Kick-off memo: omnidirectional base on robot vacuums

University robotics groups want a small indoor base that can drive in any direction without turning its load. They already have software, chargers and charging plates for round robot vacuums, so the base is to ride on four such vacuum units, built by us. The units won't clean. They keep the bumper, floor-edge sensing and removable rear bin, which serves as storage.

We expect to build two bases a year.

Targets:
- Payload 20 kg, standing on a foot of 100 × 180 mm, no more than 140 mm above the floor.
- Speed 0.5 m/s on level, dry floors.
- From rest, ready to leave at right angles to the last course within 1 s.
- Passes an 800 mm clear door opening; at most 450 mm high with the notebook's lid open.
- 14 kg ready to run, without payload.
- One hour of mixed driving per charge.
- From full speed with full payload, stops within 0.2 m of a stop signal. No single electrical fault may keep it driving. A hand stop must be within reach.

Given interfaces:
- Vacuum units: 340 mm across, 7-pin mini-DIN serial socket on top, 22.5 V charger with a 5.5 × 2.1 mm plug. Charging contacts underneath are 60 mm apart, 104 mm ahead of the wheel axle.
- Safety laser scanner: 102 mm wide, 106 deep, 152 high, M5 threads, 24 V, 8 W, 270° view, two safety outputs. It needs a clear view ahead and to both sides.
- Notebook: 207 × 292 mm, USB, own battery. It stays usable with the payload aboard.
- The base's own supply is 18.5 V nominal, 21 V fully charged.

Our shop and its regular suppliers cover machining, gear cutting, sheet work, welding, casting, forging, plastics and rubber moulding, the usual printing processes, woodwork, springs, electronics assembly and finishing.

**Design reasoning**

**Ten millimetres between neighbours**

A vacuum's two wheels drive only ahead and back, so each unit has to turn under a common deck. Because the wheels can reverse, 90° of turn each way covers every course. I need a limited swivel and no slip ring.

The units are 340 mm across. I put the steering axes on a 350 mm square, which leaves 10 mm between neighbours at any heading and makes the base 690 mm wide. A 400 mm square would still pass the door at 740 mm, but deck sag grows with the cube of the span, by half.

The notebook and electronics take the middle of the deck. The payload could go on top of the electronics box, but then the notebook has to move and a printed box carries 20 kg. In the deck's centre it would be 247 mm from every support. I put it on the bare deck behind the box, midway between the two rear axes and 175 mm from each. The price is that two units carry it all.

The scanner stands on a lobe at the front, between two units. The lobe with its rubber edge ends 335 mm from the centre, 10 mm inside the bumper line.

**What the rear corners carry**

My mass count is 2.45 kg for each unit, 2.5 for the deck, 1.5 for the notebook, 1.3 for the scanner, 1.1 for the box and 0.5 for four servos: about 17 kg, or 37 kg loaded.

A rear steering joint carries 98 N of payload and 17 N of deck equipment, 115 N in all. With the unit's own 24 N, that makes 70 N per wheel. The bending deck also tries to tilt the units. If they hold its ends rigidly, the moment is 196 N × 0.35 m / 8 = 8.6 N·m. Over the 235 mm track this shifts 36 N, so I design for 106 N on one wheel. With the unit turned sideways, the same moment puts 69 N on its caster, whose roller trails to 124 mm from the axle, about 75 N with the unit's own weight.

For the deck I take the opposite case, free ends. The moment is 196 × 350 / 4 = 17,150 N·mm. A strip 100 mm wide and 4 mm thick sees 64 MPa and sags 5 mm. At 3 mm it would see 114 MPa and sag 11 mm. I choose 4 mm 6061-T6, laser-cut, with the servos' small holes drilled in a jig.

**One servo at each corner**

A unit could swivel freely, steered only by running its wheels against each other. Nothing would then measure or hold its heading. A slewing ring with a separate motor would carry the load better, but adds a ring, its seats and a drive at each corner. I use a bought bus servo of 6.4 N·m with a 300° range. It hangs under the deck on eight M2.5 screws, and its horn sits directly on the unit's adapter plate.

The wheels do most of the turning. At 0.5 m/s they swing the unit at 245°/s, so 90° takes 0.37 s plus acceleration. If one wheel fails while the other pushes at its peak of 33 N, the servo must hold 33 × 0.1175 = 3.9 N·m, which it can for a short time.

The height adds up as cover 79 mm, spacer 1.5, adapter 3, horn 2, servo 37.5 and deck 4: 127 mm. The servo's raised back sits in a window in the deck, which keeps the platform low.

**From motor to floor**

A 72 mm tyre at 0.5 m/s turns at 133 rpm. The 385-size motor is rated at 9,500 rpm, and 64:1 asks 8,530 of it. Two stages of 8:1 would need 96-tooth gears, about 68 mm across at module 0.7, nearly the size of the wheel. Three stages of 12:48 fit in a slim arm beside it.

The motor gives 8 mN·m at best efficiency. Times 64 at 83 %, that is 0.42 N·m at the wheel, or 11.7 N at the tyre and 93 N from eight wheels. Accelerating 37 kg at 1 m/s² takes 37 N, and rolling at 2 % about 7 N.

Peak torque is 1.2 N·m, which puts 71 N on a tooth of the last gear. That acetal gear is 8.5 mm wide and sees 36 MPa. The brass pinions and acetal gears are hobbed. The stainless axle runs in two plastic bushes. With 60 N of side grip at the tread, it bends most where the hub ends: (106 × 4.5 + 60 × 36) / 16.2 = 163 MPa.

The motor lies in the arm's pivot sleeve, so its weight hardly loads the suspension. A spring of 18 N gives about 6 N at the tyre. The base's weight keeps the arm on its upper stop; when lifted, the wheel drops 26 mm and a microswitch reports it. Ahead of the axle, a caster turns on a steel stem in a sintered bush and bears on a 5 mm ball.

**Eight vacuum bodies a year**

Moulds make no sense for eight bodies. Chassis, top and bottom covers and bumpers are PETG, printed from filament. The chassis is printed solid on its flat deck, walls and bosses up. The top cover has bosses under the adapter's four screws that carry the load straight down to the chassis. Smaller pieces such as arms, module cases, fork and bin are sintered PA12, with the bush, pin and motor seats reamed afterwards. The tyre is moulded rubber. The brush bay stays empty, and there is no fan.

**Power, stopping and leads**

Each unit has its own 14.4 V, 3 Ah pack. The box holds the 18.5 V, 5 Ah pack in foam, an 18 V regulator that keeps a full pack's 21 V off the servos, a 24 V converter and the controller. The switch and charging socket sit on the box's floor, so the box lifts off with no lead attached.

The scanner's two safety outputs each feed one of two relays in series, over separate contacts of the stop button. The relays supply the servos and a RUN line to each unit. Without RUN, a relay takes each wheel motor off its driver and brakes it over 2.2 Ω. Stopping 37 kg in 0.2 m takes 23 N, or 0.10 N·m per wheel.

Each corner's leads drop through a grommet in the deck. The serial lead hangs in a loop of about 220 mm; I estimate 185 mm for the furthest pose.

**Building and servicing it**

Wheel modules, caster and battery go into the chassis from below, the main board from above, then the cover, bumper and bin. Each adapter is screwed to its servo horn, then to its unit. The deck is lowered onto the four servos. The box's floor follows, the leads are tied, every unit is swung through its range, then the box closes and the notebook goes on it. A unit's battery comes out after the four screws of its bottom cover.

**What holds and what doesn't**

- Payload, 20 kg: to be tested. The servo's own output bearing takes 115 N and up to 8.6 N·m, because I left out a slewing ring. If the bearing can't carry that, the ring has to go in. Creep of the printed chassis needs a standing-load test too. So does the adapter plate: it bends by about 0.24 mm at its middle, so the unit's button panel and the ring round it lie 0.7 mm below; a gap of 0.2 mm could close. The ring is glued to the cover, so that it can't rattle there.
- Payload foot and height: met. About 127 × 200 mm is free for the foot of 100 × 180 mm, 127 mm up where 140 is allowed. There is no bolt pattern, so the load only rests there. Stopping in 50 mm, at 2.5 m/s², can topple a tall one, so the deck has a slot of 32 × 5 mm on each side of the foot, for a 25 mm strap that comes with the base but isn't in the model. The strap runs under the deck from slot to slot and must be drawn flat, because a serial lead passes 4 mm below the deck. That lead swings 82 mm from the steering axis, where a deck with free ends sags 0.65 × 5 = 3.3 mm under the load. The 0.7 mm left is less than the strap's thickness, so they would rub: an angled serial plug must bring the lead lower there before release, to be tested with a load strapped on. The slots lie 72 mm from the steering axes and leave 68 mm of the 100 mm strip, which sees 98 × 72 × 6 / (68 × 16) = 39 MPa there. The payload also stands close behind the box's switch and charging socket, so charging may mean taking it off; an angled plug, or a socket on the box's side, has to be worked out.
- Speed: met by calculation, 0.5 m/s. The motor's 9,500 rpm would give 0.56 m/s, and rolling takes only 7 of the 93 N.
- Right-angle course within 1 s: to be tested.
- Door: met, 690 mm of 800. Height: met, 407 mm of 450 with the lid upright.
- Mass, 14 kg: missed, at about 17 kg. The solid chassis and four complete battery packs weigh on it. Leaving out all four packs saves 2.7 kg but stops the wheels. The rear scanner asked for below makes it 18 kg, before the radio stop's receiver and the longer box top. Will the buyer accept 19 kg?
- One hour: to be tested. A unit's 43 Wh covers two wheels at rated torque for over an hour if half the power reaches the floor. The box has 92 Wh for servos and scanner.
- Stop within 0.2 m: to be tested; I estimate 50 mm. Single faults: to be tested by breaking and shorting each line. Hand stop: missed for anyone standing; the button stands free at the deck's rim, but its top is only 154 mm above the floor. The operator needs a safety-rated radio stop in hand, acting on both relays; its receiver's place and supply, and its contacts in the two channels, have to be worked out.
- Vacuum interfaces and supply: met. Each unit is 340 mm across, with the 7-pin socket on top, a 5.5 × 2.1 mm jack for 22.5 V, and contacts 60 mm apart, 104 mm ahead of the axle. The box's pack gives 18.5 V nominal and 21 V fully charged.
- Bumper, floor-edge sensing and bin: met, each unit has its bumper, four edge sensors and a bin that slides out. Front and rear bins face each other 16 mm apart, so a unit is first turned until its bin points outward. The edge sensors look only ahead of their unit, so the software must steer the leading units bumper first.
- Notebook: missed with a tall payload. It stays in place, open and connected, but the payload stands at its front edge, and a tall one is in the user's way. The notebook must turn a quarter, keyboard to the side, on a box top that reaches 76 mm further toward the scanner; room for its USB plug, and how far its lid then cuts into the scanner's view, have to be worked out.
- Scanner's view ahead and to the sides: met. It is blind to the rear, and the open lid cuts slightly into one rear edge of its view, and into both when laid right back. As the base also drives backwards, a second scanner must watch the rear and switch the same relays; room for it behind the payload and the load on the 20 W converter have to be worked out. It puts about 8 N more on each rear steering joint, which the payload test must include.
- Volume: met with printing, cutting and turning; only the tyre needs a mould.

There is no holding brake, so the base belongs on level floors. The servos are unsealed, and only the closed arms keep dust from the gears.

The model that follows doesn't have the radio stop, the second scanner, the turned notebook with its longer box top or the angled serial plugs yet. All four must be in it before I release it.

design.py (build123d, millimetres) builds the pieces and their assembly, and ends with product, the parts list, where each made piece names the folder of its shop programs. Part 1 of 4:

FILE: design.py
"""An omnidirectional base on four steered robot vacuums."""
import math

from build123d import *


CUT, KEEP = Mode.SUBTRACT, Mode.INTERSECT

# ---- Base: z from the floor, the scanner looks toward -x
HALF_PITCH = 175  # the steering axes stand on a 350 square
SERVO_RADIUS = HALF_PITCH * math.sqrt(2)
CORNERS = (225, 315, 45, 135)  # bearing of each steering axis from the middle
HEADINGS = (182.5, -2.5, -5, 178)  # where each vacuum points
STEER_RANGE = 150  # each way: the servo's whole 300 degrees
DECK_TOP, DECK_T, DECK_R = 127, 4, 266
DECK_BREAK = 0.3  # on the edges that lie open to hand and leads
PAYLOAD_AT = (HALF_PITCH, 0)  # it stands on the bare deck behind the box, between two steering axes
STRAP_Y, STRAP_SLOT = 103, (32, 5)  # beside the payload's foot, for a 25 mm strap that runs flat under the deck
DECK_UNDER = DECK_TOP - DECK_T
SCANNER_X, LOBE_R, LOBE_BLEND = -274, 59, 30
TRIM_WALL, TRIM_LEG = 2, 6
CABLE_HOLE_RADIUS, CABLE_HOLE_D = 190, 10
CLEAR = {2.2: 2.5, 2.5: 2.7, 2.9: 3.2, 3: 3.4, 4: 4.5, 5: 5.5}  # clearance holes
PILOT = {2: 1.6, 2.2: 1.9, 2.9: 2.4}  # for thread-forming screws
PLAY, RUNNING = 0.3, 0.5  # round printed pieces that stand, and that move
CLIP_T, CLIP_W, BARB, BARB_L = 0.8, 3, 0.6, 2  # the spring legs by which the sensors clip in
PILLAR = 7.5  # square, round a thread-forming screw

# ---- Servo (Dynamixel RX-64 faces): x points away from the deck's middle, z = 0 on the upper lugs
SERVO_X, SERVO_W, SERVO_LUGS, SERVO_LUG_T, SERVO_BULGE = (-48, 12), 40.2, 34, 5.5, 3.5
SERVO_BACK = [(11, 4.5), (2, 14), (-38, 14), (-42, 7)]  # half outline of the raised faces
SERVO_HOLES = [(9, 11), (-4, 17.3), (-26, 17.3), (-45.3, 11)]
HORN_D, HORN_T, HORN_PCD, HORN_HOLES, HORN_PILOT = 28, 2, 22, 8, 10
HORN_DEEP = 4  # its threads; half of it lies in the case
ADAPTER_TOP = DECK_UNDER - SERVO_LUGS - SERVO_BULGE - HORN_T
ADAPTER_T, ADAPTER_R, ADAPTER_WAIST = 3, 8, (-10, 60)
ADAPTER_HOLES = [(54, 68), (-66, 58)]
SPACER_D = 9

# ---- Vacuum: x forward, y left, origin on the floor under the steering axis
BUMPER_R, BODY_R, SHOULDER_R, WALL = 170, 167, 10, 2
RIM_TOP, RIM_R, SKIRT_LOW, SKIRT_FRONT = 82, 146, 26, -8
COVER_TOP, COVER_FRONT_R, OPENING_R = 79, 156, 70
COVER_UNDER = COVER_TOP - WALL
SPACER_T = ADAPTER_TOP - ADAPTER_T - COVER_TOP
COVER_SCREWS = [(121, 30), (82, 111), (-84, 111)]
COVER_SEAT = 63.5  # under the heads of the cover's screws
FACEPLATE_HOLES = [(44, 79), (-58, 90)]
FACEPLATE_SLOTS = (47, 57, 125)
HANDLE_R, HANDLE_END, HANDLE_DEPTH = (97, 118), 35, 5.5
HANDLE_HINGE, HINGE_STEP = ((38, 55), (101, 112)), ((32, HANDLE_END + 1), (95, 104))
SCOOP_X, SCOOP_R = -40, 120  # centre and radius of the edge of the finger scoop behind the handle
WELL_X, WELL_Y, WELL_R = (-50, 29), 102.5, 134
SOCKET_AT, SOCKET_D, PLUG_D, PLUG_TOP = (-14, -86), 9.5, 13, 112  # mini-DIN, 7 pins
PLUG_LEAD, PLUG_TIE_Z = (-4, 12), 101  # where the lead is tied back to the plug
RECEIVER_X, RECEIVER_TOP, RECEIVER_STEM = 149, 92, 10
RECEIVER_SEAT_R, RECEIVER_BLEND = 12, 18
INLINE_AT, INLINE_SIZE, INLINE_PLUG_L = (138, -62), (12, 10, 6), 6  # mouth of the socket for the receiver's lead
BUMPER_LOW, BUMPER_END, BUMPER_WALL, BUMPER_LIP_R, BUMPER_TRAVEL = 22, -2, 3, 150, 4
WINDOW_Z, WINDOW_T, WINDOW_SPLIT, WINDOW_END = (45, 71), 1, 20, 78
WINDOW_RIBS, RIB_Z, RIB_W = (-68, -42, -7.5, 7.5, 42), (50, 60), 1.6
PROXIMITY_R, PROXIMITY_SIZE, PROXIMITY_CLIPS, LENS_Y = 160, (12, 14, 8), 6, 3.7  # one sensor above each rib
STRIP_T, STRIP_R, STRIP_END = 2, (159.5, 168.5), 12
STRIP_SCREW_R, STRIP_SCREW_PITCH, STRIP_SCREWS = 165, 17, 10
GUIDES, GUIDE_D, GUIDE_PLAY = [(152.5, 35), (22, 156)], 5, (RUNNING, 2.4)  # the front pair guides
JACK_BEARING, JACK_Z, JACK_WALL = -115, 38, 2.5
BIN_SEAM, BIN_LOW, BIN_W, BIN_MOUTH, BIN_STEP = 137, 24, 100, -62, -97
BUTTON_X, BUTTON_D, LATCH_X, LATCH_SLOT = -146, 28, -120, 5
GRILLE_HALF, GRILLE_Z, GRILLE_PITCH, GRILLE_SLOTS = 16, 38, 3.3, 9
BIN_SCREWS = [(-70, 93), (-156, 40)]
CHASSIS_R, CHASSIS_UNDER, CHASSIS_TOP, CHASSIS_REAR = 162, 58, 60.5, -95
BELLY, BELLY_T, BELLY_R = 10, 2, 141
BELLY_TOP = BELLY + BELLY_T
BELLY_SCREWS = [(94, 52), (-52, 112)]
WHEEL_OPENING, BELLY_WHEEL_ROOM = (90, 60), 5  # the foot of a loaded wheel leans inward
BRUSH_BAY = ((-60, 34), 88)  # the base doesn't clean: brush head, side brush, fan and filter are left out, and the bay is empty
BATTERY_X, BATTERY_W, BATTERY_H, BATTERY_PLAY = (37, 87), 141, 45, 0.5  # twelve sub-C cells with tabs, cut-out and sleeve
CLIFFS, CLIFF_SIZE, CLIFF_CATCH = [(124, 43), (99, 84)], (8, 14, 12), 9.5
CONTACT_AT, CONTACT_SIZE, CONTACT_T = (104, 30), 16, 1
CONTACT_SCREW, CONTACT_SEAT, CONTACT_TAB_W, CONTACT_TAB_END, CONTACT_BEND = COVER_SCREWS[0], 17, 7, 4.5, 1  # its tab is cranked up over the bottom cover
SPEAKER_AT, SPEAKER_D = (8, 0), 28
LEVER_PIVOT, LEVER_NOSE, LEVER_Z, LEVER_PEG = (124, 86), 62, (51, 57), 6.5
PEG_END = LEVER_Z[0] - 0.25
LEVER_W, LEVER_SPRING_SEAT, LEVER_WASHER_T = 6, 101, 0.8
BUMP_SENSOR_AT, BUMP_SENSOR_X, BUMP_SENSOR_W = (112, 72.5), (-4, 3), 11  # from its beam
CASTER_X, CASTER_TRAIL, ROLLER_D, ROLLER_W, FORK_R = 130, 6, 24, 16, 20
STEM_D, STEM_Z, STEM_IN_FORK = 5.97, (26, 53), 10
SWIVEL_BUSH, SWIVEL_SEAT, THRUST_BALL_D = (10, 6, 16), 9.97, 5  # outside, bore and length
SWIVEL_Z = STEM_Z[0] + STEM_IN_FORK + 0.5
FORK_ROOM, FORK_LIP = 1.2, 2.3  # the fork touches nothing but its bush and its ball
BOARD_T, BOARD_Z = 1.6, CHASSIS_TOP + 3
BOARD_TOP = BOARD_Z + BOARD_T
BOARD_REAR, BOARD_WIDE, BOARD_NARROW = -24, (42, 96), (84, 58)
BOARD_SCREWS = [(4, 80), BELLY_SCREWS[0]]
PANEL_R, RING_R, PANEL_LEGS = 67, 71.5, [(-16, 40), (52, 26)]
PANEL_TOP = ADAPTER_TOP - ADAPTER_T - 0.7  # panel and ring stand level, clear of the adapter, which bends by 0.24
MAIN_PORTS = {  # where each lead meets the main board
    "battery": (25, -16), "thermistor": (25, -29), "charge": (BOARD_NARROW[0], 18), "proximity": (BOARD_NARROW[0], 0), "receiver": (BOARD_NARROW[0], -18),
    "front left": (BOARD_NARROW[0], 36), "front right": (BOARD_NARROW[0], -36),
    "wheel left": (BOARD_WIDE[0], 84), "wheel right": (BOARD_WIDE[0], -84),
    "speaker": (BOARD_REAR, -24), "jack": (BOARD_REAR, -60)}

# ---- Wheel module
WHEEL_D, RIM_D, WHEEL_W, TRACK = 72, 64, 16, 235
WHEEL_SPEED, WHEEL_ROOM = 800, 2.5  # degrees a second; beside the tyre, where toe and end play take 1.2
TREAD_BLOCKS, TREAD_DEPTH, TREAD_GAP = 18, 1.5, 4.5
PINION_TEETH, GEAR_TEETH, SHIFT, BACKLASH = 12, 48, 0.4, 0.05
FIRST_MODULE, MODULE = 0.6, 0.7
STAGE = GEAR_TEETH / PINION_TEETH  # three stages: 64 to 1
FIRST_X = -FIRST_MODULE * (PINION_TEETH + GEAR_TEETH) / 2  # in the arm: from the pivot, z outward from the motor's face
SECOND_X = FIRST_X - MODULE * (PINION_TEETH + GEAR_TEETH) / 2
AXLE_X = SECOND_X - MODULE * (PINION_TEETH + GEAR_TEETH) / 2
PIVOT_X, PIVOT_Z, ARM_Y, DROP = -AXLE_X, WHEEL_D / 2, TRACK / 2 + WHEEL_W / 2 + 1, 26
ARM_R, ARM_FLOOR, ARM_DEPTH, ARM_COVER_T = 20, 2.5, 18, 3
ARM_SCREWS = [(-24, 17), (-24, -17), (AXLE_X - 20.5, 0)]
SLEEVE_D, SLEEVE_L, LOBE_REACH, PIVOT_PLAY = 32, 33.5, 21, 0.3
LUG_R, LUG_LEAN, LUG_Y, LUG_T, EYE_D = 19.3, 13, 103.5, 3, 2
GEAR_W, SEAT_D, SEAT_TIGHT, PINION_L, SPIGOT_L, MOTOR_PINION_L = 5.2, 6.4, 0.08, 15.1, 5.7, 6  # the gears' seats are knurled
PINION_Z = ARM_FLOOR + 0.2
GEAR_Z = PINION_Z + SPIGOT_L - GEAR_W
AXLE_GEAR_W, AXLE_GEAR_Z = 8.5, 3  # 71 N on a tooth at peak torque: 36 MPa
PIN_D, PIN_L, PINION_BORE, MOTOR_BORE = 3, ARM_DEPTH + ARM_COVER_T, 3.1, 2.28  # what sits on the motor's shaft is 0.02 tight
BUSH_OD, BUSH_L, BUSH_BORE, BUSH_FLANGE, BUSH_T, BUSH_CH = 8, 6, 6, 12, 1, 0.5
BUSH_Z = AXLE_GEAR_Z - 0.2  # the inner bush's flange takes the gear's thrust
PIN_SEAT, BUSH_SEAT, STEM_SEAT = PIN_D - 0.1, BUSH_OD - 0.03, 5.9  # press seats in nylon; gear pins and stem are knurled there
AXLE_D, AXLE_COLLAR, AXLE_Z = 5.97, 7.2, (-14.5, 23.5)
HUB_SEAT, HUB_FACE, HUB_R = 5.4, -4.5, 7.5  # the axle's knurled end is pressed into the hub's reamed bore
MOTOR_D, MOTOR_L, MOTOR_SHAFT, MOTOR_BOSS, MOTOR_SCREW_Y = 27.7, 37.8, 2.3, 10, 8  # size 385
MOTOR_SEAT = MOTOR_BOSS + 0.1
MAGNET_POLES, HALL_R = 8, 9.1
HALL_APART = 1.5 * 360 / MAGNET_POLES  # a pole and a half: the two signals are a quarter period apart
CASE_X, CASE_Y = (40.5, 87), (ARM_Y - SLEEVE_L, ARM_Y - 0.5)
CAP_SCREWS = [(83, 121), (83, 104), (36.5, 96.5)]
MODULE_SCREWS, MODULE_EAR_Z = [(91.5, 116), (-32, 100)], (43, 46)
ANCHOR_X, SPRING_D = -20, 5.5
SPRING_Z = PIVOT_Z + LUG_R * math.cos(math.radians(LUG_LEAN))
LUG_X = PIVOT_X + LUG_R * math.sin(math.radians(LUG_LEAN))
WHEEL_SPRING_L = LUG_X - ANCHOR_X - 6
DROP_SWITCH_AT, SWITCH_WALL_Y = (82.2, 52.7), 99
SWITCH_T, SWITCH_PITCH, SWITCH_WALL = 5.8, 6.5, 6

# ---- Box, scanner and notebook
BOX_X, BOX_Y, BOX_OVERHANG, BOX_TOP, BOX_FLOOR_T = 108, 128, 34, 176, 3
BOX_LOW = DECK_TOP + BOX_FLOOR_T
BOX_SCREWS, BOX_SEAT = [(38, 121), (-66, 100)], 4
TIE_POST, POST_D, TIE_Z, TIE_REACH = (87.5, 103), 10, 142, 11.5  # each corner's leads are tied to a post of the floor
BOX_PILLARS = [(-26, 25), (2, 25)]  # carry a hand's weight past the battery
BOX_NOTCHES = {"data": (-BOX_X, -10), "power": (-BOX_X, -36), "usb": (6, -BOX_Y)}
STOP_AT, STOP_HOLE, STOP_LEAD_AT = (0, 232), 16.2, (28, 102)  # upright at the deck's rim, between two vacuums
SWITCH_AT, BOX_JACK_AT = (-30, 150), (5, 150)  # y and z on the rear panel
REAR_PANEL_Y, REAR_PANEL_H = (-48, 18), 32  # it stands on the floor, so that the box lifts off with no lead on it
CONTROLLER_AT, CONTROLLER_SIZE, CONTROLLER_Z = (-12, -30), (130, 100), BOX_LOW + 6
CONTROLLER_SCREWS = [(-60, 45), (60, 45), (0, 45)]
CONTROLLER_PORTS = {
    "servo 1": (-47, -43), "serial 1": (-28, -43), "usb": (18, -50), "serial 2": (33, -43), "servo 2": (48, -43),
    "servo 3": (47, 43), "serial 3": (28, 43), "serial 4": (-28, 43), "servo 4": (-47, 43),
    "charge": (57, 33), "battery": (57, 22), "switch": (57, 2), "regulator": (57, -16), "stop": (57, -31),
    "converter": (-28, 20), "data": (-65, 20), "scanner": (-65, -6)}
USB_PLUG_L = 28  # kept free in front of the mini-B socket
LIPO_AT, LIPO_SIZE, LIPO_ROOM, CRADLE_Z = (-12, 60), (145, 50, 40), 3, DECK_TOP + 1  # foam fills that room on all six sides, and lets it swell
LIPO_Z = CRADLE_Z + LIPO_ROOM
FOAM_T, LINER_H, PAD_W, PAD_PITCH = 4, 10, 30, 80
CONVERTER_AT, CONVERTER_SIZE, CONVERTER_PITCH = (-20, 104), (51, 25, 12), 60
REGULATOR_AT, REGULATOR_SIZE, REGULATOR_PITCH = (86, 54), (43, 32, 14), 52
SCANNER_R, SCANNER_REAR, SCANNER_BODY, SCANNER_H, HEAD_R = 51, 55, 88, 152, 44  # the S300: 102 wide, 106 deep, 152 high
SCANNER_FOOT, SCANNER_THREAD = 6, 14
SCANNER_NUTS_Z, SCANNER_FOOT_SCREW, SCANNER_REAR_SCREW = 74, (10, 25), (36, 42)  # M5, as on the S300
BRACKET_T, BRACKET_BEND, BRACKET_CHEEK, BRACKET_BACK = 2, 2, (13, 30), 52
SCANNER_Z = DECK_TOP + BRACKET_T
BRACKET_PORT = (52, 22, 22)  # width, height and middle of the window for the leads
FUSE_AT, FUSE_TURN, FUSE_T = (-194, -28), -36, 9
FUSE_SLEEVE_L, FUSE_SLEEVE_D, FUSE_SPLAY = 13, (6.5, 4.5), 16  # the two strain reliefs taper, and lean away from the cap
FUSE_BODY = [(2, 9, 6), (-7, 13, 8)]  # y, width and thickness
FUSE_CAP = [(-9, 13, 8.5), (-22, 10.5, 7)]
NOTEBOOK_AT, NOTEBOOK_SIZE, NOTEBOOK_H = (-5, 20), (207, 292), (22, 12)
NOTEBOOK_SKEW = 1.5  # it lies loose
LID_HINGE, LID_L, LID_T, LID_OPEN = (-98, 26), 203, 8, 107
LID_RANGE = (-2, 149)  # from shut until it lies on the scanner
KEY_PITCH, USB_AT = 18.5, (-27, 11)


def polar(r, degrees):
    return r * math.cos(math.radians(degrees)), r * math.sin(math.radians(degrees))


def both(points):
    """The points and their twins across y = 0."""
    return [(x, side * y) for x, y in points for side in (1, -1)]


def around(half):
    """A closed outline from its half on the +y side."""
    return [*half, *[(x, -y) for x, y in reversed(half) if y]]


def about(middle, size):
    return middle - size / 2, middle + size / 2


def block(x, y, z, mode=Mode.ADD):
    """A box between the spans x, y and z."""
    with Locations((sum(x) / 2, sum(y) / 2, sum(z) / 2)):
        Box(abs(x[1] - x[0]), abs(y[1] - y[0]), abs(z[1] - z[0]), mode=mode)


def blocks(x, y, z, mode=Mode.ADD):
    """A box and its twin across y = 0."""
    for side in (1, -1):
        block(x, (side * y[0], side * y[1]), z, mode)


def posts(points, d, z, mode=Mode.ADD):
    """Upright bosses, or holes, over the span z."""
    with Locations(*[(x, y, sum(z) / 2) for x, y in points]):
        Cylinder(d / 2, abs(z[1] - z[0]), mode=mode)


def pillars(points, size, z, mode=Mode.ADD):
    """Square posts, or shafts, over the span z."""
    for x, y in points:
        block(about(x, size), about(y, size), z, mode)


def clips(place, half, root, catch, way, barb=BARB):
    """Frees a spring leg from root on, in each of a housing's faces at x = half and -half. Its barb goes in along z (way 1 or -1), and holds at catch."""
    ramp = catch + way * BARB_L
    end = max(catch, ramp, key=lambda z: abs(z - root))
    for frame in (place, place * Rot(0, 0, 180)):
        with Locations(frame):
            block((half - 2 * CLIP_T, half + 1), about(0, CLIP_W + 1), (root, end + math.copysign(0.5, end - root)), CUT)
            block((half - CLIP_T, half), about(0, CLIP_W), (root, end))
        with BuildSketch(Plane(frame * Location(Plane.XZ))) as hook:
            Polygon((half, catch), (half + barb, catch), (half, ramp), align=None)
        extrude(hook.sketch, amount=CLIP_W / 2, both=True)


def lead_in(points, d, z, size=0.4):
    """Chamfers the mouth of upright bores at the height z."""
    with Locations(*[(x, y, z) for x, y in points]):
        add(turned([(0, -size), (d / 2, -size), (d / 2 + size, 0), (d / 2, size), (0, size)]), mode=CUT)


def turned(profile, at=(0, 0)):
    """A body of revolution about z from (radius, z) corners."""
    with BuildPart() as body:
        with BuildSketch(Plane.XZ):
            Polygon(*profile, align=None)
        revolve(axis=Axis.Z)
    return body.part.moved(Location((*at, 0)))


def sector(start, end, z=(0, 100), reach=400):
    """A wedge about z between two bearings."""
    with BuildPart() as wedge:
        with BuildSketch(Plane.XY.offset(z[0])):
            Polygon((0, 0), *[polar(reach, start + (end - start) * k / 4) for k in range(5)], align=None)
        extrude(amount=z[1] - z[0])
    return wedge.part


def radial(bearing, r, z):
    """A plane whose normal points outward at that bearing, with x along the wall."""
    return Plane((*polar(r, bearing), z), x_dir=(*polar(1, bearing + 90), 0), z_dir=(*polar(1, bearing), 0))


def skirt(outer, inner, low, wall, under):
    """The round wall of a vacuum with its shoulder and the rim that turns inward."""
    with BuildPart() as ring:
        with BuildSketch(Plane.XZ) as section:
            Polygon((outer, low), (outer, RIM_TOP), (inner, RIM_TOP), (inner, under), (outer - wall, under), (outer - wall, low), align=None)
            for corner, r in (((outer, RIM_TOP), SHOULDER_R), ((outer - wall, under), SHOULDER_R - wall), ((inner, RIM_TOP), 1)):
                fillet(section.vertices().sort_by_distance((*corner, 0))[0], r)
        revolve(axis=Axis.Z)
    return ring.part


def rim_line(r, inset):
    """A circle that swings in round the receiver's seat, inset from the bumper's lip."""
    with BuildSketch() as outline:
        Circle(r)
        with Locations((RECEIVER_X, 0)):
            Circle(RECEIVER_SEAT_R + inset, mode=CUT)
        fillet(outline.vertices().filter_by(lambda v: v.X > 0 and abs(v.Y) > 1), RECEIVER_BLEND - inset)
    return outline.sketch


STRIP_HOLES = [polar(STRIP_SCREW_R, STRIP_SCREW_PITCH * (k - (STRIP_SCREWS - 1) / 2)) for k in range(STRIP_SCREWS)]
HORN_POINTS = [polar(HORN_PCD / 2, 360 * k / HORN_HOLES) for k in range(HORN_HOLES)]
LEAD_HOLES = [(-34, -24), (-66, -120), *both([(101, 71)])]  # in the chassis
TIE_POSTS = [(math.copysign(TIE_POST[0], x), math.copysign(TIE_POST[1], y)) for x, y in (polar(1, corner) for corner in CORNERS)]
PROXIMITIES = [Rot(0, 0, bearing) * Pos(PROXIMITY_R, 0, CHASSIS_TOP) for bearing in WINDOW_RIBS]


# ======================================================================== Deck and what stands on it
def deck_outline(grow=0):
    to_deck, to_lobe = DECK_R + LOBE_BLEND, LOBE_R + LOBE_BLEND
    x = (to_deck ** 2 - to_lobe ** 2 + SCANNER_X ** 2) / (2 * SCANNER_X)
    blends = both([(x, math.sqrt(to_deck ** 2 - x ** 2))])  # centres of the arcs that touch disc and lobe
    with BuildSketch() as outline:
        Polygon((SCANNER_X, 0), blends[1], (0, 0), blends[0], align=None)
        with Locations(*blends):
            Circle(LOBE_BLEND - grow, mode=CUT)
        Circle(DECK_R + grow)
        with Locations((SCANNER_X, 0)):
            Circle(LOBE_R + grow)
    return outline.sketch


SERVO_WINDOW = around([(x + math.copysign(PLAY, x), y + PLAY) for x, y in SERVO_BACK])


def make_deck():
    with BuildPart() as deck:
        with BuildSketch():
            add(deck_outline())
            with PolarLocations(SERVO_RADIUS, 4, 45):
                Polygon(*SERVO_WINDOW, align=None, mode=CUT)
                with Locations(*both(SERVO_HOLES)):
                    Circle(CLEAR[2.5] / 2, mode=CUT)
            with PolarLocations(CABLE_HOLE_RADIUS, 4, 45):
                Circle(CABLE_HOLE_D / 2, mode=CUT)
            with Locations(*both([(SCANNER_X + SCANNER_FOOT_SCREW[0], SCANNER_FOOT_SCREW[1])])):
                Circle(CLEAR[5] / 2, mode=CUT)
            with Locations(*both([(PAYLOAD_AT[0], STRAP_Y)])):
                SlotOverall(*STRAP_SLOT, mode=CUT)
            with Locations(*both(BOX_SCREWS)):
                Circle(3 / 2, mode=CUT)  # tapped M3
            for at, d in ((STOP_AT, STOP_HOLE), (STOP_LEAD_AT, CABLE_HOLE_D)):
                with Locations(at):
                    Circle(d / 2, mode=CUT)
        extrude(amount=DECK_T)
        openings = deck.faces().sort_by(Axis.Z)[-1].inner_wires()
        chamfer([edge for wire in openings for edge in wire.edges() if len(wire.edges()) > 1 or math.isclose(edge.radius, CABLE_HOLE_D / 2)], DECK_BREAK)
        chamfer(deck.edges().group_by(Axis.Z)[0].filter_by(lambda e: math.dist((e.center().X, abs(e.center().Y)), (PAYLOAD_AT[0], STRAP_Y)) < STRAP_SLOT[0]), DECK_BREAK)  # the strap bends round the slots' lower edges too
    return deck.part


def make_edge_trim():
    with BuildPart() as trim:
        with BuildSketch(Plane.XY.offset(-TRIM_WALL)):
            add(deck_outline(TRIM_WALL))
            add(deck_outline(-TRIM_LEG), mode=CUT)
        extrude(amount=DECK_T + 2 * TRIM_WALL)
        fillet([e for face in trim.faces().filter_by(Plane.XY) for e in face.outer_wire().edges()], 2.5)
        extrude(deck_outline(), amount=DECK_T, mode=CUT)
    return trim.part


def make_grommet():
    """Goes into the deck from below and ends short of its top."""
    with BuildPart() as grommet:
        r = CABLE_HOLE_D / 2
        add(turned([(r - 1, DECK_T - 0.5), (r - 1, -0.5), (r - 0.3, -1.2), (r + 2, -1.2), (r + 2, 0), (r - 0.05, 0), (r - 0.05, DECK_T - 0.5)]))
    return grommet.part


def make_tie(d, reach):
    """A cable tie drawn round a post or plug, and round the leads that run beside it as far out as reach."""
    with BuildPart() as tie:
        with BuildSketch():
            for grow, mode in ((1, Mode.ADD), (0, CUT)):
                near, far = d / 2 + grow, 1.5 + grow
                lean = math.degrees(math.acos((near - far) / reach))
                with BuildSketch(mode=mode):
                    Circle(near)
                    with Locations((reach, 0)):
                        Circle(far)
                    Polygon(*around([(reach + polar(far, lean)[0], polar(far, lean)[1]), polar(near, lean)]), align=None)
        extrude(amount=1.25, both=True)
        block((-d / 2 - 3.6, -d / 2), about(0, 5), about(0, 4.7))  # its head
    return tie.part


def make_servo_case():
    with BuildPart() as case:
        with BuildSketch(Plane.XY.offset(SERVO_BULGE)):
            Polygon(*around(SERVO_BACK), align=None)
        extrude(amount=-SERVO_LUGS - 2 * SERVO_BULGE)
        for top in (0, SERVO_LUG_T - SERVO_LUGS):  # the two rows of lugs, with captive nuts
            with BuildSketch(Plane.XY.offset(top)) as lugs:
                with Locations((sum(SERVO_X) / 2, 0)):
                    Rectangle(SERVO_X[1] - SERVO_X[0], SERVO_W)
                chamfer(lugs.vertices(), 5)
            extrude(amount=-SERVO_LUG_T)
        block((-36, 0), about(0, SERVO_W - 6), (-SERVO_LUGS + SERVO_LUG_T, -SERVO_LUG_T))  # gear case
        blocks((-22, -10), (13, 21), (-17, -11), CUT)  # bus sockets
        posts(both(SERVO_HOLES), 2.5, (-SERVO_LUG_T - 1, 0), CUT)
        posts([(0, 0)], 9, (SERVO_BULGE, SERVO_BULGE + 1.5))  # idler boss
        posts([(0, 0)], 3, (0, SERVO_BULGE + 1.5), CUT)
        posts([(0, 0)], HORN_D + 0.4, (-SERVO_LUGS - SERVO_BULGE, HORN_DEEP - HORN_T - SERVO_LUGS - SERVO_BULGE), CUT)
        posts([(0, 0)], 8.1, (-SERVO_LUGS - SERVO_BULGE, -SERVO_LUGS + 6), CUT)  # output bearing
    return case.part


def make_servo_horn():
    with BuildPart() as horn:
        posts([(0, 0)], HORN_D, (0, HORN_DEEP))
        posts([(0, 0)], HORN_PILOT, (-2, 0))
        posts([(0, 0)], 8, (HORN_T, HORN_T + 9))
        posts(HORN_POINTS, 2.5, (0, HORN_DEEP), CUT)
    return horn.part


def adapter_outline():
    with BuildSketch() as outline:
        with BuildLine():
            Polyline(*around([ADAPTER_HOLES[0], (ADAPTER_WAIST[0], ADAPTER_WAIST[1] - ADAPTER_R), ADAPTER_HOLES[1]]), close=True)
        make_face()
        offset(amount=ADAPTER_R)
        fillet(outline.vertices().filter_by(lambda v: abs(v.X - ADAPTER_WAIST[0]) < 5), 30)
    return outline.sketch


def make_adapter_plate():
    with BuildPart() as plate:
        extrude(adapter_outline(), amount=ADAPTER_T, dir=(0, 0, 1))
        posts(both(ADAPTER_HOLES), CLEAR[4], (0, ADAPTER_T), CUT)
        posts(HORN_POINTS, CLEAR[2.5], (0, ADAPTER_T), CUT)
        posts([(0, 0)], HORN_PILOT + 0.2, (0, ADAPTER_T), CUT)  # centres on the horn
    return plate.part


def make_adapter_spacer():
    with BuildPart() as spacer:
        posts([(0, 0)], SPACER_D, (0, SPACER_T))
        posts([(0, 0)], CLEAR[4], (0, SPACER_T), CUT)
    return spacer.part


BRACKET_SIDE = SCANNER_R + 0.8  # inside of the cheeks, with room for the bends' scatter and the paint
BRACKET_FLAT = (SCANNER_REAR - BRACKET_BEND, BRACKET_SIDE - BRACKET_BEND)  # where the bends begin
CHEEK_X = (0, BRACKET_FLAT[0] - 1)
BACK_HALF = BRACKET_FLAT[1] - 1


def make_scanner_bracket():
    t, r = BRACKET_T, BRACKET_BEND
    with BuildPart() as bracket:
        with BuildSketch():
            Circle(BRACKET_FLAT[1])
            Rectangle(BRACKET_FLAT[0], 2 * BRACKET_FLAT[1], align=(Align.MIN, Align.CENTER))
        extrude(amount=t)
        for plane, start, length, high in (
                (Plane.YZ, BRACKET_FLAT[1], CHEEK_X[1], BRACKET_CHEEK[1]),
                (Plane((CHEEK_X[1], 0, 0), (0, -1, 0), (-1, 0, 0)), BRACKET_FLAT[1], CHEEK_X[1], BRACKET_CHEEK[1]),
                (Plane.XZ.offset(-BACK_HALF), BRACKET_FLAT[0], 2 * BACK_HALF, BRACKET_BACK)):
            with BuildSketch(plane):  # a bend and its flange
                with Locations((start, r + t)):
                    Circle(r + t)
                    Circle(r, mode=CUT)
                    Rectangle(r + t, r + t, align=(Align.MIN, Align.MAX), mode=KEEP)
                with Locations((start + r, r + t)):
                    Rectangle(t, high - r - t, align=Align.MIN)
            extrude(amount=length)
        with BuildSketch(Plane.XZ):  # the cheeks fall toward the front
            Polygon((CHEEK_X[0], BRACKET_CHEEK[0]), (CHEEK_X[1], BRACKET_CHEEK[1]), (CHEEK_X[0], BRACKET_CHEEK[1]), align=None)
        extrude(amount=60, both=True, mode=CUT)
        posts(both([SCANNER_FOOT_SCREW]), CLEAR[5], (0, t), CUT)
        with BuildSketch(Plane.YZ.offset(SCANNER_REAR)):
            with Locations(*[(side * SCANNER_REAR_SCREW[0], SCANNER_REAR_SCREW[1] + t) for side in (1, -1)]):
                Circle(CLEAR[5] / 2)
            with Locations((0, BRACKET_PORT[2])):
                RectangleRounded(*BRACKET_PORT[:2], 4)
        extrude(amount=t, mode=CUT)
    return bracket.part


def scanner_outline(inset=0):
    with BuildSketch() as outline:
        Circle(SCANNER_R - inset)
        Rectangle(SCANNER_REAR - inset, 2 * (SCANNER_R - inset), align=(Align.MIN, Align.CENTER))
        fillet(outline.vertices().group_by(Axis.X)[-1], 3)
    return outline.sketch


SCANNER_NUTS = [Plane((x, side * SCANNER_R, SCANNER_NUTS_Z), (side, 0, 0), (0, side, 0)) for x in (-3, SCANNER_REAR - 9) for side in (1, -1)]


def scanner_display():
    with BuildPart() as display:
        with BuildSketch(Plane.YZ.offset(-SCANNER_R)):
            with Locations((0, 55)):
                RectangleRounded(48, 32, 5)
        extrude(amount=12)
        add(turned([(SCANNER_R - 1, 0), (SCANNER_R, 0), (SCANNER_R, 100), (SCANNER_R - 1, 100)]), mode=KEEP)
    return display.part


def make_scanner_housing():
    with BuildPart() as housing:
        with BuildSketch(Plane.XY.offset(SCANNER_FOOT)):
            add(scanner_outline())
        extrude(amount=SCANNER_BODY - SCANNER_FOOT)
        fillet(housing.edges().group_by(Axis.Z)[-1], 1.5)
        with BuildPart(mode=CUT):  # behind the round collar, the top is bevelled to the sides
            with BuildSketch(Plane.YZ):
                Polygon((SCANNER_R, SCANNER_BODY - 6), (SCANNER_R, SCANNER_BODY), (SCANNER_R - 5, SCANNER_BODY), align=None)
                mirror(about=Plane.YZ)
            extrude(amount=SCANNER_REAR)
            posts([(0, 0)], 2 * SCANNER_R + 1, (0, SCANNER_BODY), CUT)
        with BuildSketch(Plane.XY.offset(SCANNER_NUTS_Z - 7)):  # joint of the housing's halves
            add(scanner_outline(-1))
            add(scanner_outline(0.5), mode=CUT)
        extrude(amount=0.6, mode=CUT)
        add(scanner_display(), mode=CUT)
        block((-SCANNER_R, -SCANNER_R + 3), (-11, 11), (72, SCANNER_BODY), CUT)  # flap of the service port
        with Locations(*SCANNER_NUTS):
            Box(11, 11, 8, mode=CUT)
        posts(both([(SCANNER_REAR - 6, SCANNER_R - 9)]), 4, (SCANNER_BODY - 4, SCANNER_BODY), CUT)
        posts(both([SCANNER_FOOT_SCREW]), 5, (SCANNER_FOOT, SCANNER_THREAD), CUT)
        with Locations(*[Plane((SCANNER_REAR, side * SCANNER_REAR_SCREW[0], SCANNER_REAR_SCREW[1]), z_dir=(1, 0, 0)) for side in (1, -1)]):
            Cylinder(5 / 2, 20, mode=CUT)
    return housing.part


def make_scanner_foot():
    with BuildPart() as foot:
        extrude(scanner_outline(), amount=SCANNER_FOOT)
        chamfer(foot.edges().group_by(Axis.Z)[0], 2)
        posts(both([SCANNER_FOOT_SCREW]), 5, (0, SCANNER_FOOT), CUT)
    return foot.part


def make_scanner_hood():
    top = SCANNER_H - SCANNER_BODY
    with BuildPart() as hood:
        with BuildSketch(Plane.XZ) as section:
            Polygon((0, 0), (48, 0), (47.5, 2), (34, 6), (30, 7), (39, 32), (HEAD_R + 1, 33), (HEAD_R, top - 7), (27, top - 3), (24, top), (0, top), align=None)
            fillet(section.vertices().sort_by_distance((HEAD_R, top - 7, 0))[0], 4)
        revolve(axis=Axis.Z)
        posts([polar(42, a) for a in (45, 135, 225, 315)], 4.5, (2, 6), CUT)
        block((-SCANNER_R + 0.5, -SCANNER_R + 3), (-11, 11), (72 - SCANNER_BODY, 0))
        block((-SCANNER_R + 0.5, -44), (-11, 11), (0, 1.5))
    return hood.part


def make_scanner_nut():
    with BuildPart() as nut:
        block((-5.5, 5.5), (-5.5, 5.5), (-4, -0.5))
        add(turned([(0, -4), (2.5, -4), (2.5, -2), (4, -0.5), (0, -0.5)]), mode=CUT)
    return nut.part


def box_body(inset):
    """The box, or the room in it: its far end is undercut."""
    high, slope = BOX_TOP - BOX_LOW, math.hypot(1, BOX_OVERHANG / (BOX_TOP - BOX_LOW))
    far = BOX_Y - inset * slope
    with BuildPart() as body:
        with BuildSketch(Plane.YZ):
            Polygon((inset - BOX_Y, 0), (far, 0), (far + BOX_OVERHANG * (1 - inset / high), high - inset), (inset - BOX_Y, high - inset), align=None)
        extrude(amount=BOX_X - inset, both=True)
        fillet(body.edges() - body.edges().group_by(Axis.Z)[0], 2)
    return body.part


def make_box():
    high = BOX_TOP - BOX_LOW
    with BuildPart() as box:
        add(box_body(0))
        add(box_body(WALL), mode=CUT)
        posts(both(BOX_SCREWS), 11, (0, high - WALL))  # pillars
        posts(BOX_PILLARS, 8, (0, high - WALL))
        block(about(0, 2 * BOX_X - 2), about(BOX_PILLARS[0][1], 2), (high - 7, high - WALL))  # rib under the notebook
        posts(both(BOX_SCREWS), CLEAR[3], (0, BOX_SEAT), CUT)
        posts(both(BOX_SCREWS), 6.2, (BOX_SEAT, high), CUT)
        for x, y in BOX_NOTCHES.values():
            with Locations(Plane((x, y, 0), z_dir=(1, 0, 0) if abs(x) == BOX_X else (0, 1, 0))):
                Cylinder(4.5, 4 * WALL, mode=CUT)
        block((BOX_X - WALL, BOX_X), (REAR_PANEL_Y[0] - PLAY, REAR_PANEL_Y[1] + PLAY), (0, REAR_PANEL_H + PLAY), CUT)
    return box.part


CONTROLLER_POINTS = [(CONTROLLER_AT[0] + x, CONTROLLER_AT[1] + y) for x, y in both(CONTROLLER_SCREWS)]
CONVERTER_POINTS = [*[(x, CONVERTER_AT[1]) for x in about(CONVERTER_AT[0], CONVERTER_PITCH)], *[(REGULATOR_AT[0], y) for y in about(REGULATOR_AT[1], REGULATOR_PITCH)]]
CRADLE = (LIPO_SIZE[0] + 2 * LIPO_ROOM, LIPO_SIZE[1] + 2 * LIPO_ROOM)


def make_box_floor():
    top, panel_top = CONTROLLER_Z - DECK_TOP, BOX_FLOOR_T + REAR_PANEL_H
    with BuildPart() as floor:
        with BuildSketch():
            RectangleRounded(2 * BOX_X - 40, 2 * BOX_Y - 18, 30)
            with Locations(*both(BOX_SCREWS)):
                Circle(6)
            with Locations((0, LIPO_AT[1] - 2)):  # the box's walls stand on the ends of this strip
                RectangleRounded(2 * BOX_X - 2, CRADLE[1] + 10, 3)
            with Locations((BOX_X, sum(REAR_PANEL_Y) / 2)):
                Rectangle(30, REAR_PANEL_Y[1] - REAR_PANEL_Y[0], align=(Align.MAX, Align.CENTER))
            with Locations(CONTROLLER_AT):
                with Locations((-30, 0), (30, 0)):
                    RectangleRounded(46, 70, 6, mode=CUT)
            with Locations((0, -BOX_Y + 26)):  # the USB lead dips through here
                RectangleRounded(50, 22, 6, mode=CUT)
            with Locations(*[(x - math.copysign(POST_D, x), y) for x, y in TIE_POSTS]):
                SlotCenterToCenter(2 * POST_D, POST_D + 1)
            with Locations(STOP_LEAD_AT):
                Circle(CABLE_HOLE_D / 2 + 0.5, mode=CUT)
        extrude(amount=BOX_FLOOR_T)
        posts(TIE_POSTS, POST_D, (BOX_FLOOR_T, TIE_Z + 5 - DECK_TOP))
        with BuildSketch(Plane.XY.offset(BOX_FLOOR_T)):  # the battery's cradle
            with Locations(LIPO_AT):
                RectangleRounded(CRADLE[0] + 4, CRADLE[1] + 4, 3)
        extrude(amount=CRADLE_Z + LINER_H - BOX_LOW)
        block(about(LIPO_AT[0], CRADLE[0]), about(LIPO_AT[1], CRADLE[1]), (CRADLE_Z - DECK_TOP, panel_top), CUT)
        block((BOX_X - WALL, BOX_X), REAR_PANEL_Y, (BOX_FLOOR_T, panel_top))
        for y in (REAR_PANEL_Y[0] + 1, (SWITCH_AT[0] + BOX_JACK_AT[0]) / 2, REAR_PANEL_Y[1] - 1):  # gussets
            with BuildSketch(Plane.XZ.offset(-y)):
                Polygon((BOX_X - 16, BOX_FLOOR_T), (BOX_X - WALL, BOX_FLOOR_T), (BOX_X - WALL, panel_top), (BOX_X - 4, panel_top), align=None)
            extrude(amount=1, both=True)
        with BuildSketch(Plane.YZ.offset(BOX_X)):  # main switch and charging jack
            with Locations((SWITCH_AT[0], SWITCH_AT[1] - DECK_TOP)):
                Rectangle(19.2, 12.9)
            with Locations((BOX_JACK_AT[0], BOX_JACK_AT[1] - DECK_TOP)):
                Circle(8.3 / 2)
        extrude(amount=-WALL, mode=CUT)
        posts(CONTROLLER_POINTS + CONVERTER_POINTS, 7, (BOX_FLOOR_T, top))
        posts(CONTROLLER_POINTS + CONVERTER_POINTS, PILOT[2.9], (0, top), CUT)
        posts(both(BOX_SCREWS), CLEAR[3], (0, BOX_FLOOR_T), CUT)
    return floor.part


def make_battery_liner():
    with BuildPart() as liner:  # the pack squeezes it by a quarter
        with BuildSketch():
            RectangleRounded(*CRADLE, 1)
            RectangleRounded(CRADLE[0] - 2 * FOAM_T, CRADLE[1] - 2 * FOAM_T, 2, mode=CUT)
        extrude(amount=LINER_H)
    return liner.part


def make_battery_pad():
    with BuildPart() as pad:  # the pack squeezes it by a quarter
        with BuildSketch():
            RectangleRounded(PAD_W, LIPO_SIZE[1] - 6, 2)
        extrude(amount=FOAM_T)
    return pad.part


def make_controller_board():
    with BuildPart() as board:
        with BuildSketch():
            RectangleRounded(*CONTROLLER_SIZE, 3)
        extrude(amount=BOARD_T)
        posts(both(CONTROLLER_SCREWS), CLEAR[2.9], (0, BOARD_T), CUT)
    return board.part


def make_pack(length, width, high, corner):
    with BuildPart() as pack:
        with BuildSketch():
            RectangleRounded(length, width, corner)
        extrude(amount=high)
        chamfer(pack.edges().filter_by(Axis.Z, reverse=True), 1)
    return pack.part


def make_converter(size, pitch):
    with BuildPart() as converter:
        with BuildSketch():
            RectangleRounded(pitch + 9, size[1], 3)
        extrude(amount=2)
        block(about(0, size[0]), about(0, size[1]), (2, size[2]))
        posts([(x, 0) for x in about(0, pitch)], CLEAR[2.9], (0, 2), CUT)
    return converter.part


def make_stop_body():
    with BuildPart() as body:
        add(turned([(6.7, 5), (9, 5), (10, 4), (10, 0), (8, 0), (8, -9.5), (0, -9.5), (0, 0), (6.7, 0)]))
        block((-5.5, 5.5), (-5.5, 5.5), (-28, -9.5))  # contacts
        for x in (-3, 3):
            blocks(about(x, 2.8), (3, 3.5), (-34, -28))
    return body.part


def make_stop_head():
    with BuildPart() as head:
        posts([(0, 0)], 30, (13, 27))
        fillet(head.edges().group_by(Axis.Z)[-1], 7)
        fillet(head.edges().group_by(Axis.Z)[0], 1.5)
        posts([(0, 0)], 13.2, (4, 13))
    return head.part


def make_ring(outside, bore, high):
    with BuildPart() as ring:
        posts([(0, 0)], outside, (0, high))
        posts([(0, 0)], bore, (0, high), CUT)
    return ring.part


def make_main_switch():
    with BuildPart() as switch:
        block(about(0, 21), about(0, 15), (0, 2))
        block(about(0, 19), about(0, 12.7), (-11, 0))
        with BuildSketch(Plane.XZ):
            Polygon((-8.3, 2), (8.3, 2), (8.3, 5), (0, 3.2), (-8.3, 3), align=None)
        extrude(amount=5, both=True)
        for side in (1, -1):  # spring wings behind the wall
            with BuildSketch(Plane.XZ):
                Polygon((side * 9.4, -WALL), (side * 10.1, -WALL), (side * 9.4, -9), align=None)
            extrude(amount=2.5, both=True)
        blocks((7.6, 8.7), (0, 3), (-8, -1), CUT)
        blocks((-8.7, -7.6), (0, 3), (-8, -1), CUT)
        blocks((7.6, 10.5), (2.5, 3), (-8, -1), CUT)
        blocks((-10.5, -7.6), (2.5, 3), (-8, -1), CUT)
        for x in (-3.5, 3.5):
            block(about(x, 0.8), about(0, 4.8), (-17, -11))
    return switch.part


FUSE_SLEEVES = [Plane((0, 0, FUSE_T / 2), z_dir=(*polar(1, bearing), 0)) for bearing in (180 - FUSE_SPLAY, FUSE_SPLAY)]


def make_fuse_holder():
    """It lies on z = 0: the lead runs through its body along x, and the cap over the blade fuse points to -y."""
    (mouth, wide, _), (tip, narrow, _) = FUSE_CAP
    rim, grip = [(y, wide + 1, FUSE_T) for y in (FUSE_BODY[1][0], mouth)], [(y, narrow + 1.5, FUSE_T) for y in (tip + 3, tip + 1.5)]
    with BuildPart() as holder:
        for rows in (FUSE_BODY, rim, FUSE_CAP, grip):
            for y, width, thick in rows:
                with BuildSketch(Plane.XZ.offset(-y)):
                    with Locations((0, FUSE_T / 2)):
                        RectangleRounded(width, thick, 2.5)
            loft()
        for end in (0, -1):
            fillet(holder.faces().filter_by(Plane.XZ).sort_by(Axis.Y)[end].edges(), 1.2)
        with Locations(*FUSE_SLEEVES):
            Cone(FUSE_SLEEVE_D[0] / 2, FUSE_SLEEVE_D[1] / 2, FUSE_SLEEVE_L, align=(Align.CENTER, Align.CENTER, Align.MIN))
    return holder.part


NOTEBOOK_X, NOTEBOOK_Y = about(0, NOTEBOOK_SIZE[0]), about(0, NOTEBOOK_SIZE[1])
NOTEBOOK_TILT = math.degrees(math.atan2(NOTEBOOK_H[0] - NOTEBOOK_H[1], NOTEBOOK_SIZE[0]))
KEYBOARD = Plane((0, 0, sum(NOTEBOOK_H) / 2)).rotated((0, NOTEBOOK_TILT, 0))
KEY_ROWS = [  # middle and depth of each row, and its keys' widths in pitches, from the user's left
    (24, 17, [1, 1.25, 1, 1, 5, 1, 1, 1, 0.9, 0.9, 0.95]), (5.5, 17, [2.25, *[1] * 10, 2.75]), (-13, 17, [1.75, *[1] * 11, 2.25]),
    (-31.5, 17, [1.5, *[1] * 12, 1.5]), (-50, 17, [*[1] * 13, 2]), (-65.5, 11, [15 / 16] * 16), (-78, 11, [15 / 16] * 16)]
HINGE_Y = (100, 122)


def make_notebook_base():
    (rear, front), (near, far) = NOTEBOOK_X, NOTEBOOK_Y
    with BuildPart() as base:
        with BuildSketch(Plane.XZ):
            Polygon((rear, 5), (rear + 4, 2), (front - 14, 2), (front, 7), (front, NOTEBOOK_H[1]), (rear, NOTEBOOK_H[0]), align=None)
        extrude(amount=far, both=True)
        with BuildSketch():
            RectangleRounded(*NOTEBOOK_SIZE, 4)
        extrude(amount=40, mode=KEEP)
        posts(both([(-88, 100), (80, 100)]), 12, (0, 2))  # feet
        with BuildSketch(KEYBOARD):
            with Locations((-25.5, 0)):
                Rectangle(119, 15 * KEY_PITCH + 3)
            with Locations((48, -8)):
                RectangleRounded(26, 62, 3)
        extrude(amount=-3, mode=CUT)
        with BuildSketch(KEYBOARD.offset(-3)):
            for x, deep, widths in KEY_ROWS:
                for k, wide in enumerate(widths):
                    with Locations((x, KEY_PITCH * (sum(widths[:k]) + wide / 2 - 7.5))):
                        Rectangle(deep - 1.5, wide * KEY_PITCH - 3)
            with Locations((44, -22.5), (44, 6.5)):  # pointer buttons
                Rectangle(14, 27)
            with Locations((56, -8)):
                Rectangle(7, 40)
        extrude(amount=3.4)
        with BuildSketch(KEYBOARD.offset(-3)):
            with Locations((-4, -10)):
                Circle(4)
        extrude(amount=4, mode=CUT)
        blocks((rear, LID_HINGE[0] + 4), HINGE_Y, (NOTEBOOK_H[0] - 3, LID_HINGE[1]))  # hinges
        for side in (1, -1):
            with Locations(Plane((LID_HINGE[0], side * sum(HINGE_Y) / 2, LID_HINGE[1]), z_dir=(0, 1, 0))):
                Cylinder(4, HINGE_Y[1] - HINGE_Y[0])
                Cylinder(1.5, HINGE_Y[1] - HINGE_Y[0] + 12)
        with BuildSketch(Plane.XZ.offset(-near)):  # the near side: supply, vents and ports
            with Locations((-94, 13)):
                Circle(4)
            with Locations((-62, 12)):
                with GridLocations(5.5, 5.5, 8, 2):
                    Rectangle(4, 4)
            for x, z, wide, high in ((*USB_AT, 12.4, 4.9), (0, 10, 18, 8), (26, 9.5, 13, 10), (50, 8, 13, 5.5), (74, 10, 28, 1.5)):
                with Locations((x, z)):
                    Rectangle(wide, high)
            with Locations((-12.5, 10), (12.5, 10)):
                Circle(2)
        extrude(amount=-8, mode=CUT)
        block((rear, rear + 0.6), (-104, 104), (13, 13.8), CUT)  # joint of the battery
    return base.part

def make_notebook_lid():
    """Drawn shut: x from the hinge toward the front edge, the screen looks down."""
    with BuildPart() as lid:
        with BuildSketch(Plane.XZ) as section:
            Polygon((0, -3.6), (LID_L - 3, -3.6), (LID_L - 3, -6), (LID_L, -6), (LID_L, 0), (LID_L - 7, LID_T - 3.6), (0, LID_T - 3.6), align=None)
            Circle(3.6)
        extrude(amount=NOTEBOOK_Y[1], both=True)
        blocks((-5, 7), (HINGE_Y[0] - PLAY, HINGE_Y[1] + PLAY), (-5, 5), CUT)
        with Locations(*[Plane((0, side * sum(HINGE_Y) / 2, 0), z_dir=(0, 1, 0)) for side in (1, -1)]):
            Cylinder(1.48, HINGE_Y[1] - HINGE_Y[0] + 13, mode=CUT)  # tight on the hinge pins
        block((24, 187), about(0, 261), (-4, -2.6), CUT)  # screen
        block((LID_L, LID_L + 1.5), (84, 98), (-4, -1))  # latch
    return lid.part


def make_pointer_cap():
    with BuildPart() as cap:
        posts([(0, 0)], 8, (0, 4.5))
        fillet(cap.edges().group_by(Axis.Z)[-1], 1.5)
    return cap.part


def make_usb_plug():
    with BuildPart() as plug:  # USB type A
        block(about(0, 16), about(0, 8), (0, 22))
        fillet(plug.edges().filter_by(Axis.Z), 2)
        add(turned([(0, 22), (3.8, 22), (2.8, 32), (0, 32)]))
        block(about(0, 12.4), about(0, 4.96), (-7.5, 0))  # the socket's springs grip it
    return plug.part


# ======================================================================== Vacuum: shells
def well_outline(grow):
    with BuildSketch() as outline:
        Circle(WELL_R + grow)
        with Locations((sum(WELL_X) / 2, WELL_Y - grow)):
            Rectangle(WELL_X[1] - WELL_X[0] + 2 * grow, 60, align=(Align.CENTER, Align.MIN), mode=KEEP)
    return outline.sketch


def handle_outline(grow):
    with BuildSketch() as outline:
        Circle(HANDLE_R[1] + grow)
        Circle(HANDLE_R[0] - grow, mode=CUT)
        with Locations((HANDLE_END - grow, 0)):
            Rectangle(200, 300, align=(Align.MIN, Align.CENTER), mode=KEEP)
    return outline.sketch


def finger_scoop(grow):
    """A dish that falls from the cover's face to the floor of the handle's recess."""
    floor, front = COVER_TOP - HANDLE_DEPTH - grow, HANDLE_R[0] + 2 - SCOOP_X
    with BuildPart() as scoop:
        add(turned([(SCOOP_R, COVER_TOP - grow), (front, floor), (front, COVER_TOP - grow)], (SCOOP_X, 0)))
        posts([(0, 0)], 2 * HANDLE_R[0] + 2, (floor, COVER_TOP), KEEP)
    return scoop.part


def make_top_cover():
    plate = (COVER_UNDER, COVER_TOP)
    with BuildPart() as cover:
        add(skirt(BODY_R, RIM_R, SKIRT_LOW, WALL, COVER_UNDER))
        block((SKIRT_FRONT, 200), (-200, 200), (0, 100), CUT)
        add(sector(BIN_SEAM - 0.2, 360 - BIN_SEAM + 0.2), mode=CUT)
        posts([(0, 0)], 2 * RIM_R + 1, plate)
        with BuildSketch(Plane.XY.offset(COVER_UNDER)):  # runs on under the bumper
            Circle(COVER_FRONT_R)
            with Locations((SKIRT_FRONT, 0)):
                Rectangle(200, 400, align=(Align.MIN, Align.CENTER), mode=KEEP)
        extrude(amount=WALL)
        with BuildSketch(Plane.XY.offset(COVER_TOP)):  # lip round the faceplate's seat
            for r, mode in ((RIM_R - 0.5, Mode.ADD), (RIM_R - 2.1, CUT)):
                add(rim_line(r, BUMPER_LIP_R - r), mode=mode)
            with Locations((SKIRT_FRONT, 0)):
                Rectangle(200, 400, align=(Align.MIN, Align.CENTER), mode=KEEP)
        extrude(amount=1.6)
        with BuildPart(mode=CUT):  # room for the bin's rim and button
            add(turned([(RIM_R - 0.4, 70), (200, 70), (200, 90), (RIM_R - 0.4, 90)]))
            add(sector(BIN_SEAM - 0.2, 360 - BIN_SEAM + 0.2), mode=KEEP)
            posts([(BUTTON_X, 0)], BUTTON_D + 13, (70, 90))
        with BuildSketch(Plane.XY.offset(COVER_UNDER)):
            add(handle_outline(2))
        extrude(amount=WALL - HANDLE_DEPTH - 2)
        add(finger_scoop(2))
        trough = (COVER_TOP - HANDLE_DEPTH - 2, COVER_UNDER)
        blocks(*[(low - 2, high + 2) for low, high in HANDLE_HINGE], trough)
        blocks((HINGE_STEP[0][0] - 1, HANDLE_END), (HINGE_STEP[1][0] - 1, HINGE_STEP[1][1] + 2), trough)  # floor of the step behind the hinge
        posts(both([(COVER_SCREWS[0][0] - 4, COVER_SCREWS[0][1] - 1)]), 8, trough)  # ties the boss to the trough
        posts(both(COVER_SCREWS), 9, (CHASSIS_TOP, COVER_UNDER))
        posts(both(ADAPTER_HOLES), 11, (CHASSIS_TOP, COVER_UNDER))  # carry the deck down to the chassis
        for r, start, end in ((80, 100, 150), (80, 210, 255), (136, -48, -14), (136, 14, 48)):  # ribs
            with BuildSketch(Plane.XY.offset(COVER_UNDER)):
                SlotArc(CenterArc((0, 0), r, start, end - start), 1.8)
            extrude(amount=-4)
        with BuildSketch(Plane.XY.offset(COVER_TOP)):
            add(handle_outline(0))
        extrude(amount=-HANDLE_DEPTH, mode=CUT)
        add(finger_scoop(0), mode=CUT)
        blocks(*HANDLE_HINGE, (68, COVER_TOP), CUT)
        blocks(*HINGE_STEP, (COVER_TOP - 1.5, COVER_TOP), CUT)
        with BuildSketch(Plane.XY.offset(COVER_UNDER)):
            add(well_outline(PLAY))
            mirror(about=Plane.XZ)
            Circle(OPENING_R)
            with Locations(SOCKET_AT):
                Circle(PLUG_D / 2 + 0.5)
            with Locations((RECEIVER_X + 3, 0)):
                SlotCenterToCenter(2 * BUMPER_TRAVEL + 6, RECEIVER_STEM + 1.5)
            with Locations((LATCH_X, 0)):
                Rectangle(LATCH_SLOT, 22)  # the bin's catch
            with Locations(*both(FACEPLATE_HOLES)):
                Circle(2)
            for bearing in FACEPLATE_SLOTS:
                with Locations(*[Location(polar(RIM_R - 4.5, side * bearing), side * bearing) for side in (1, -1)]):
                    Rectangle(2, 11)
        extrude(amount=WALL, mode=CUT)
        posts(both(COVER_SCREWS), 6, (COVER_SEAT, COVER_TOP), CUT)
        posts(both(COVER_SCREWS), CLEAR[2.9], (CHASSIS_TOP, COVER_SEAT), CUT)
        posts(both(ADAPTER_HOLES), 5, (COVER_TOP - 10, COVER_TOP), CUT)  # for the inserts
        with Locations(radial(JACK_BEARING, BODY_R, JACK_Z)):
            Cylinder(5.5, 10, mode=CUT)
    return cover.part


def make_well_cap():
    with BuildPart() as cap:
        with BuildSketch(Plane.XY.offset(CHASSIS_TOP)):
            add(well_outline(1.5))
        extrude(amount=COVER_UNDER - CHASSIS_TOP)
        with BuildSketch(Plane.XY.offset(COVER_UNDER)):
            add(well_outline(0))
        extrude(amount=WALL)
        for inset, top in ((0, COVER_UNDER - 1.5), (1.5, COVER_TOP - 1.5)):
            with BuildSketch(Plane.XY.offset(CHASSIS_TOP)):
                add(well_outline(-inset))
            extrude(amount=top - CHASSIS_TOP, mode=CUT)
    return cap.part


def make_right_well_cap():
    return mirror(make_well_cap(), Plane.XZ)


def make_button_panel():
    dish, brim, flange = 77, PANEL_TOP, COVER_UNDER - WALL
    with BuildPart() as panel:
        add(turned([(0, dish), (20, dish), (20, dish - 0.8), (21, dish - 0.8), (21, dish), (30, dish), (40, brim), (PANEL_R, brim),
                    (PANEL_R, COVER_UNDER), (OPENING_R + 3, COVER_UNDER), (OPENING_R + 3, flange), (PANEL_R - WALL, flange), (PANEL_R - WALL, brim - WALL),
                    (40, brim - WALL), (30, dish - WALL), (0, dish - WALL)]))
        posts(both(PANEL_LEGS), 7, (BOARD_TOP, brim - 1))
        posts(both(PANEL_LEGS), 3, (BOARD_Z - 0.5, BOARD_TOP))  # pegs into the board
    return panel.part


def make_panel_ring():
    """A narrow bead round the panel, with a spigot in the cover's opening."""
    bore, spigot = PANEL_R + PLAY, OPENING_R - PLAY
    with BuildPart() as ring:
        add(turned([(bore, COVER_UNDER), (spigot, COVER_UNDER), (spigot, COVER_TOP), (RING_R, COVER_TOP), (RING_R, PANEL_TOP), (bore, PANEL_TOP)]))
        fillet(ring.edges().filter_by(GeomType.CIRCLE).group_by(Axis.Z)[-1].sort_by(SortBy.RADIUS)[-1], 0.5)
    return ring.part


def window_flat(start, end):
    """A window unrolled along its middle radius: x is the length of arc from its start."""
    run = math.radians(BUMPER_R - WINDOW_T / 2)
    length, high = (end - start) * run, WINDOW_Z[1] - WINDOW_Z[0]
    return length, high, [(rib - start) * run for rib in WINDOW_RIBS if start < rib < end]


WINDOW_GAP = 0.3  # degrees: half of the bar between two windows
WINDOWS = {"centre": (WINDOW_GAP - WINDOW_SPLIT, WINDOW_SPLIT - WINDOW_GAP), "left": (WINDOW_SPLIT + WINDOW_GAP, WINDOW_END), "right": (-WINDOW_END, -WINDOW_SPLIT - WINDOW_GAP)}


def window_body(start, end, grow=0, out=0):
    """A window, or with grow its seat in the bumper. The end toward the side of the vacuum is round."""
    half, middle, r = (WINDOW_Z[1] - WINDOW_Z[0]) / 2 + grow, sum(WINDOW_Z) / 2, BUMPER_R - WINDOW_T / 2
    more, nose = math.degrees(grow / r), math.degrees((half - grow) / r)
    first, last = (start + nose if start == -WINDOW_END else start - more), (end - nose if end == WINDOW_END else end + more)
    with BuildPart() as window:
        add(sector(first, last, about(middle, 2 * half)))
        for bearing, edge in ((first, start), (last, end)):
            if abs(edge) == WINDOW_END:
                with Locations(radial(bearing, r, middle)):
                    Cylinder(half, 12)
        add(turned([(BUMPER_R - WINDOW_T, 0), (BUMPER_R + out, 0), (BUMPER_R + out, 100), (BUMPER_R - WINDOW_T, 100)]), mode=KEEP)
        with Locations(*[radial(rib, r, sum(RIB_Z) / 2) for rib in WINDOW_RIBS if start < rib < end]):
            Box(RIB_W + 2 * (PLAY - grow), RIB_Z[1] - RIB_Z[0] + 2 * (PLAY - grow), 8, mode=CUT)
    return window.part


def make_centre_window():
    return window_body(*WINDOWS["centre"])
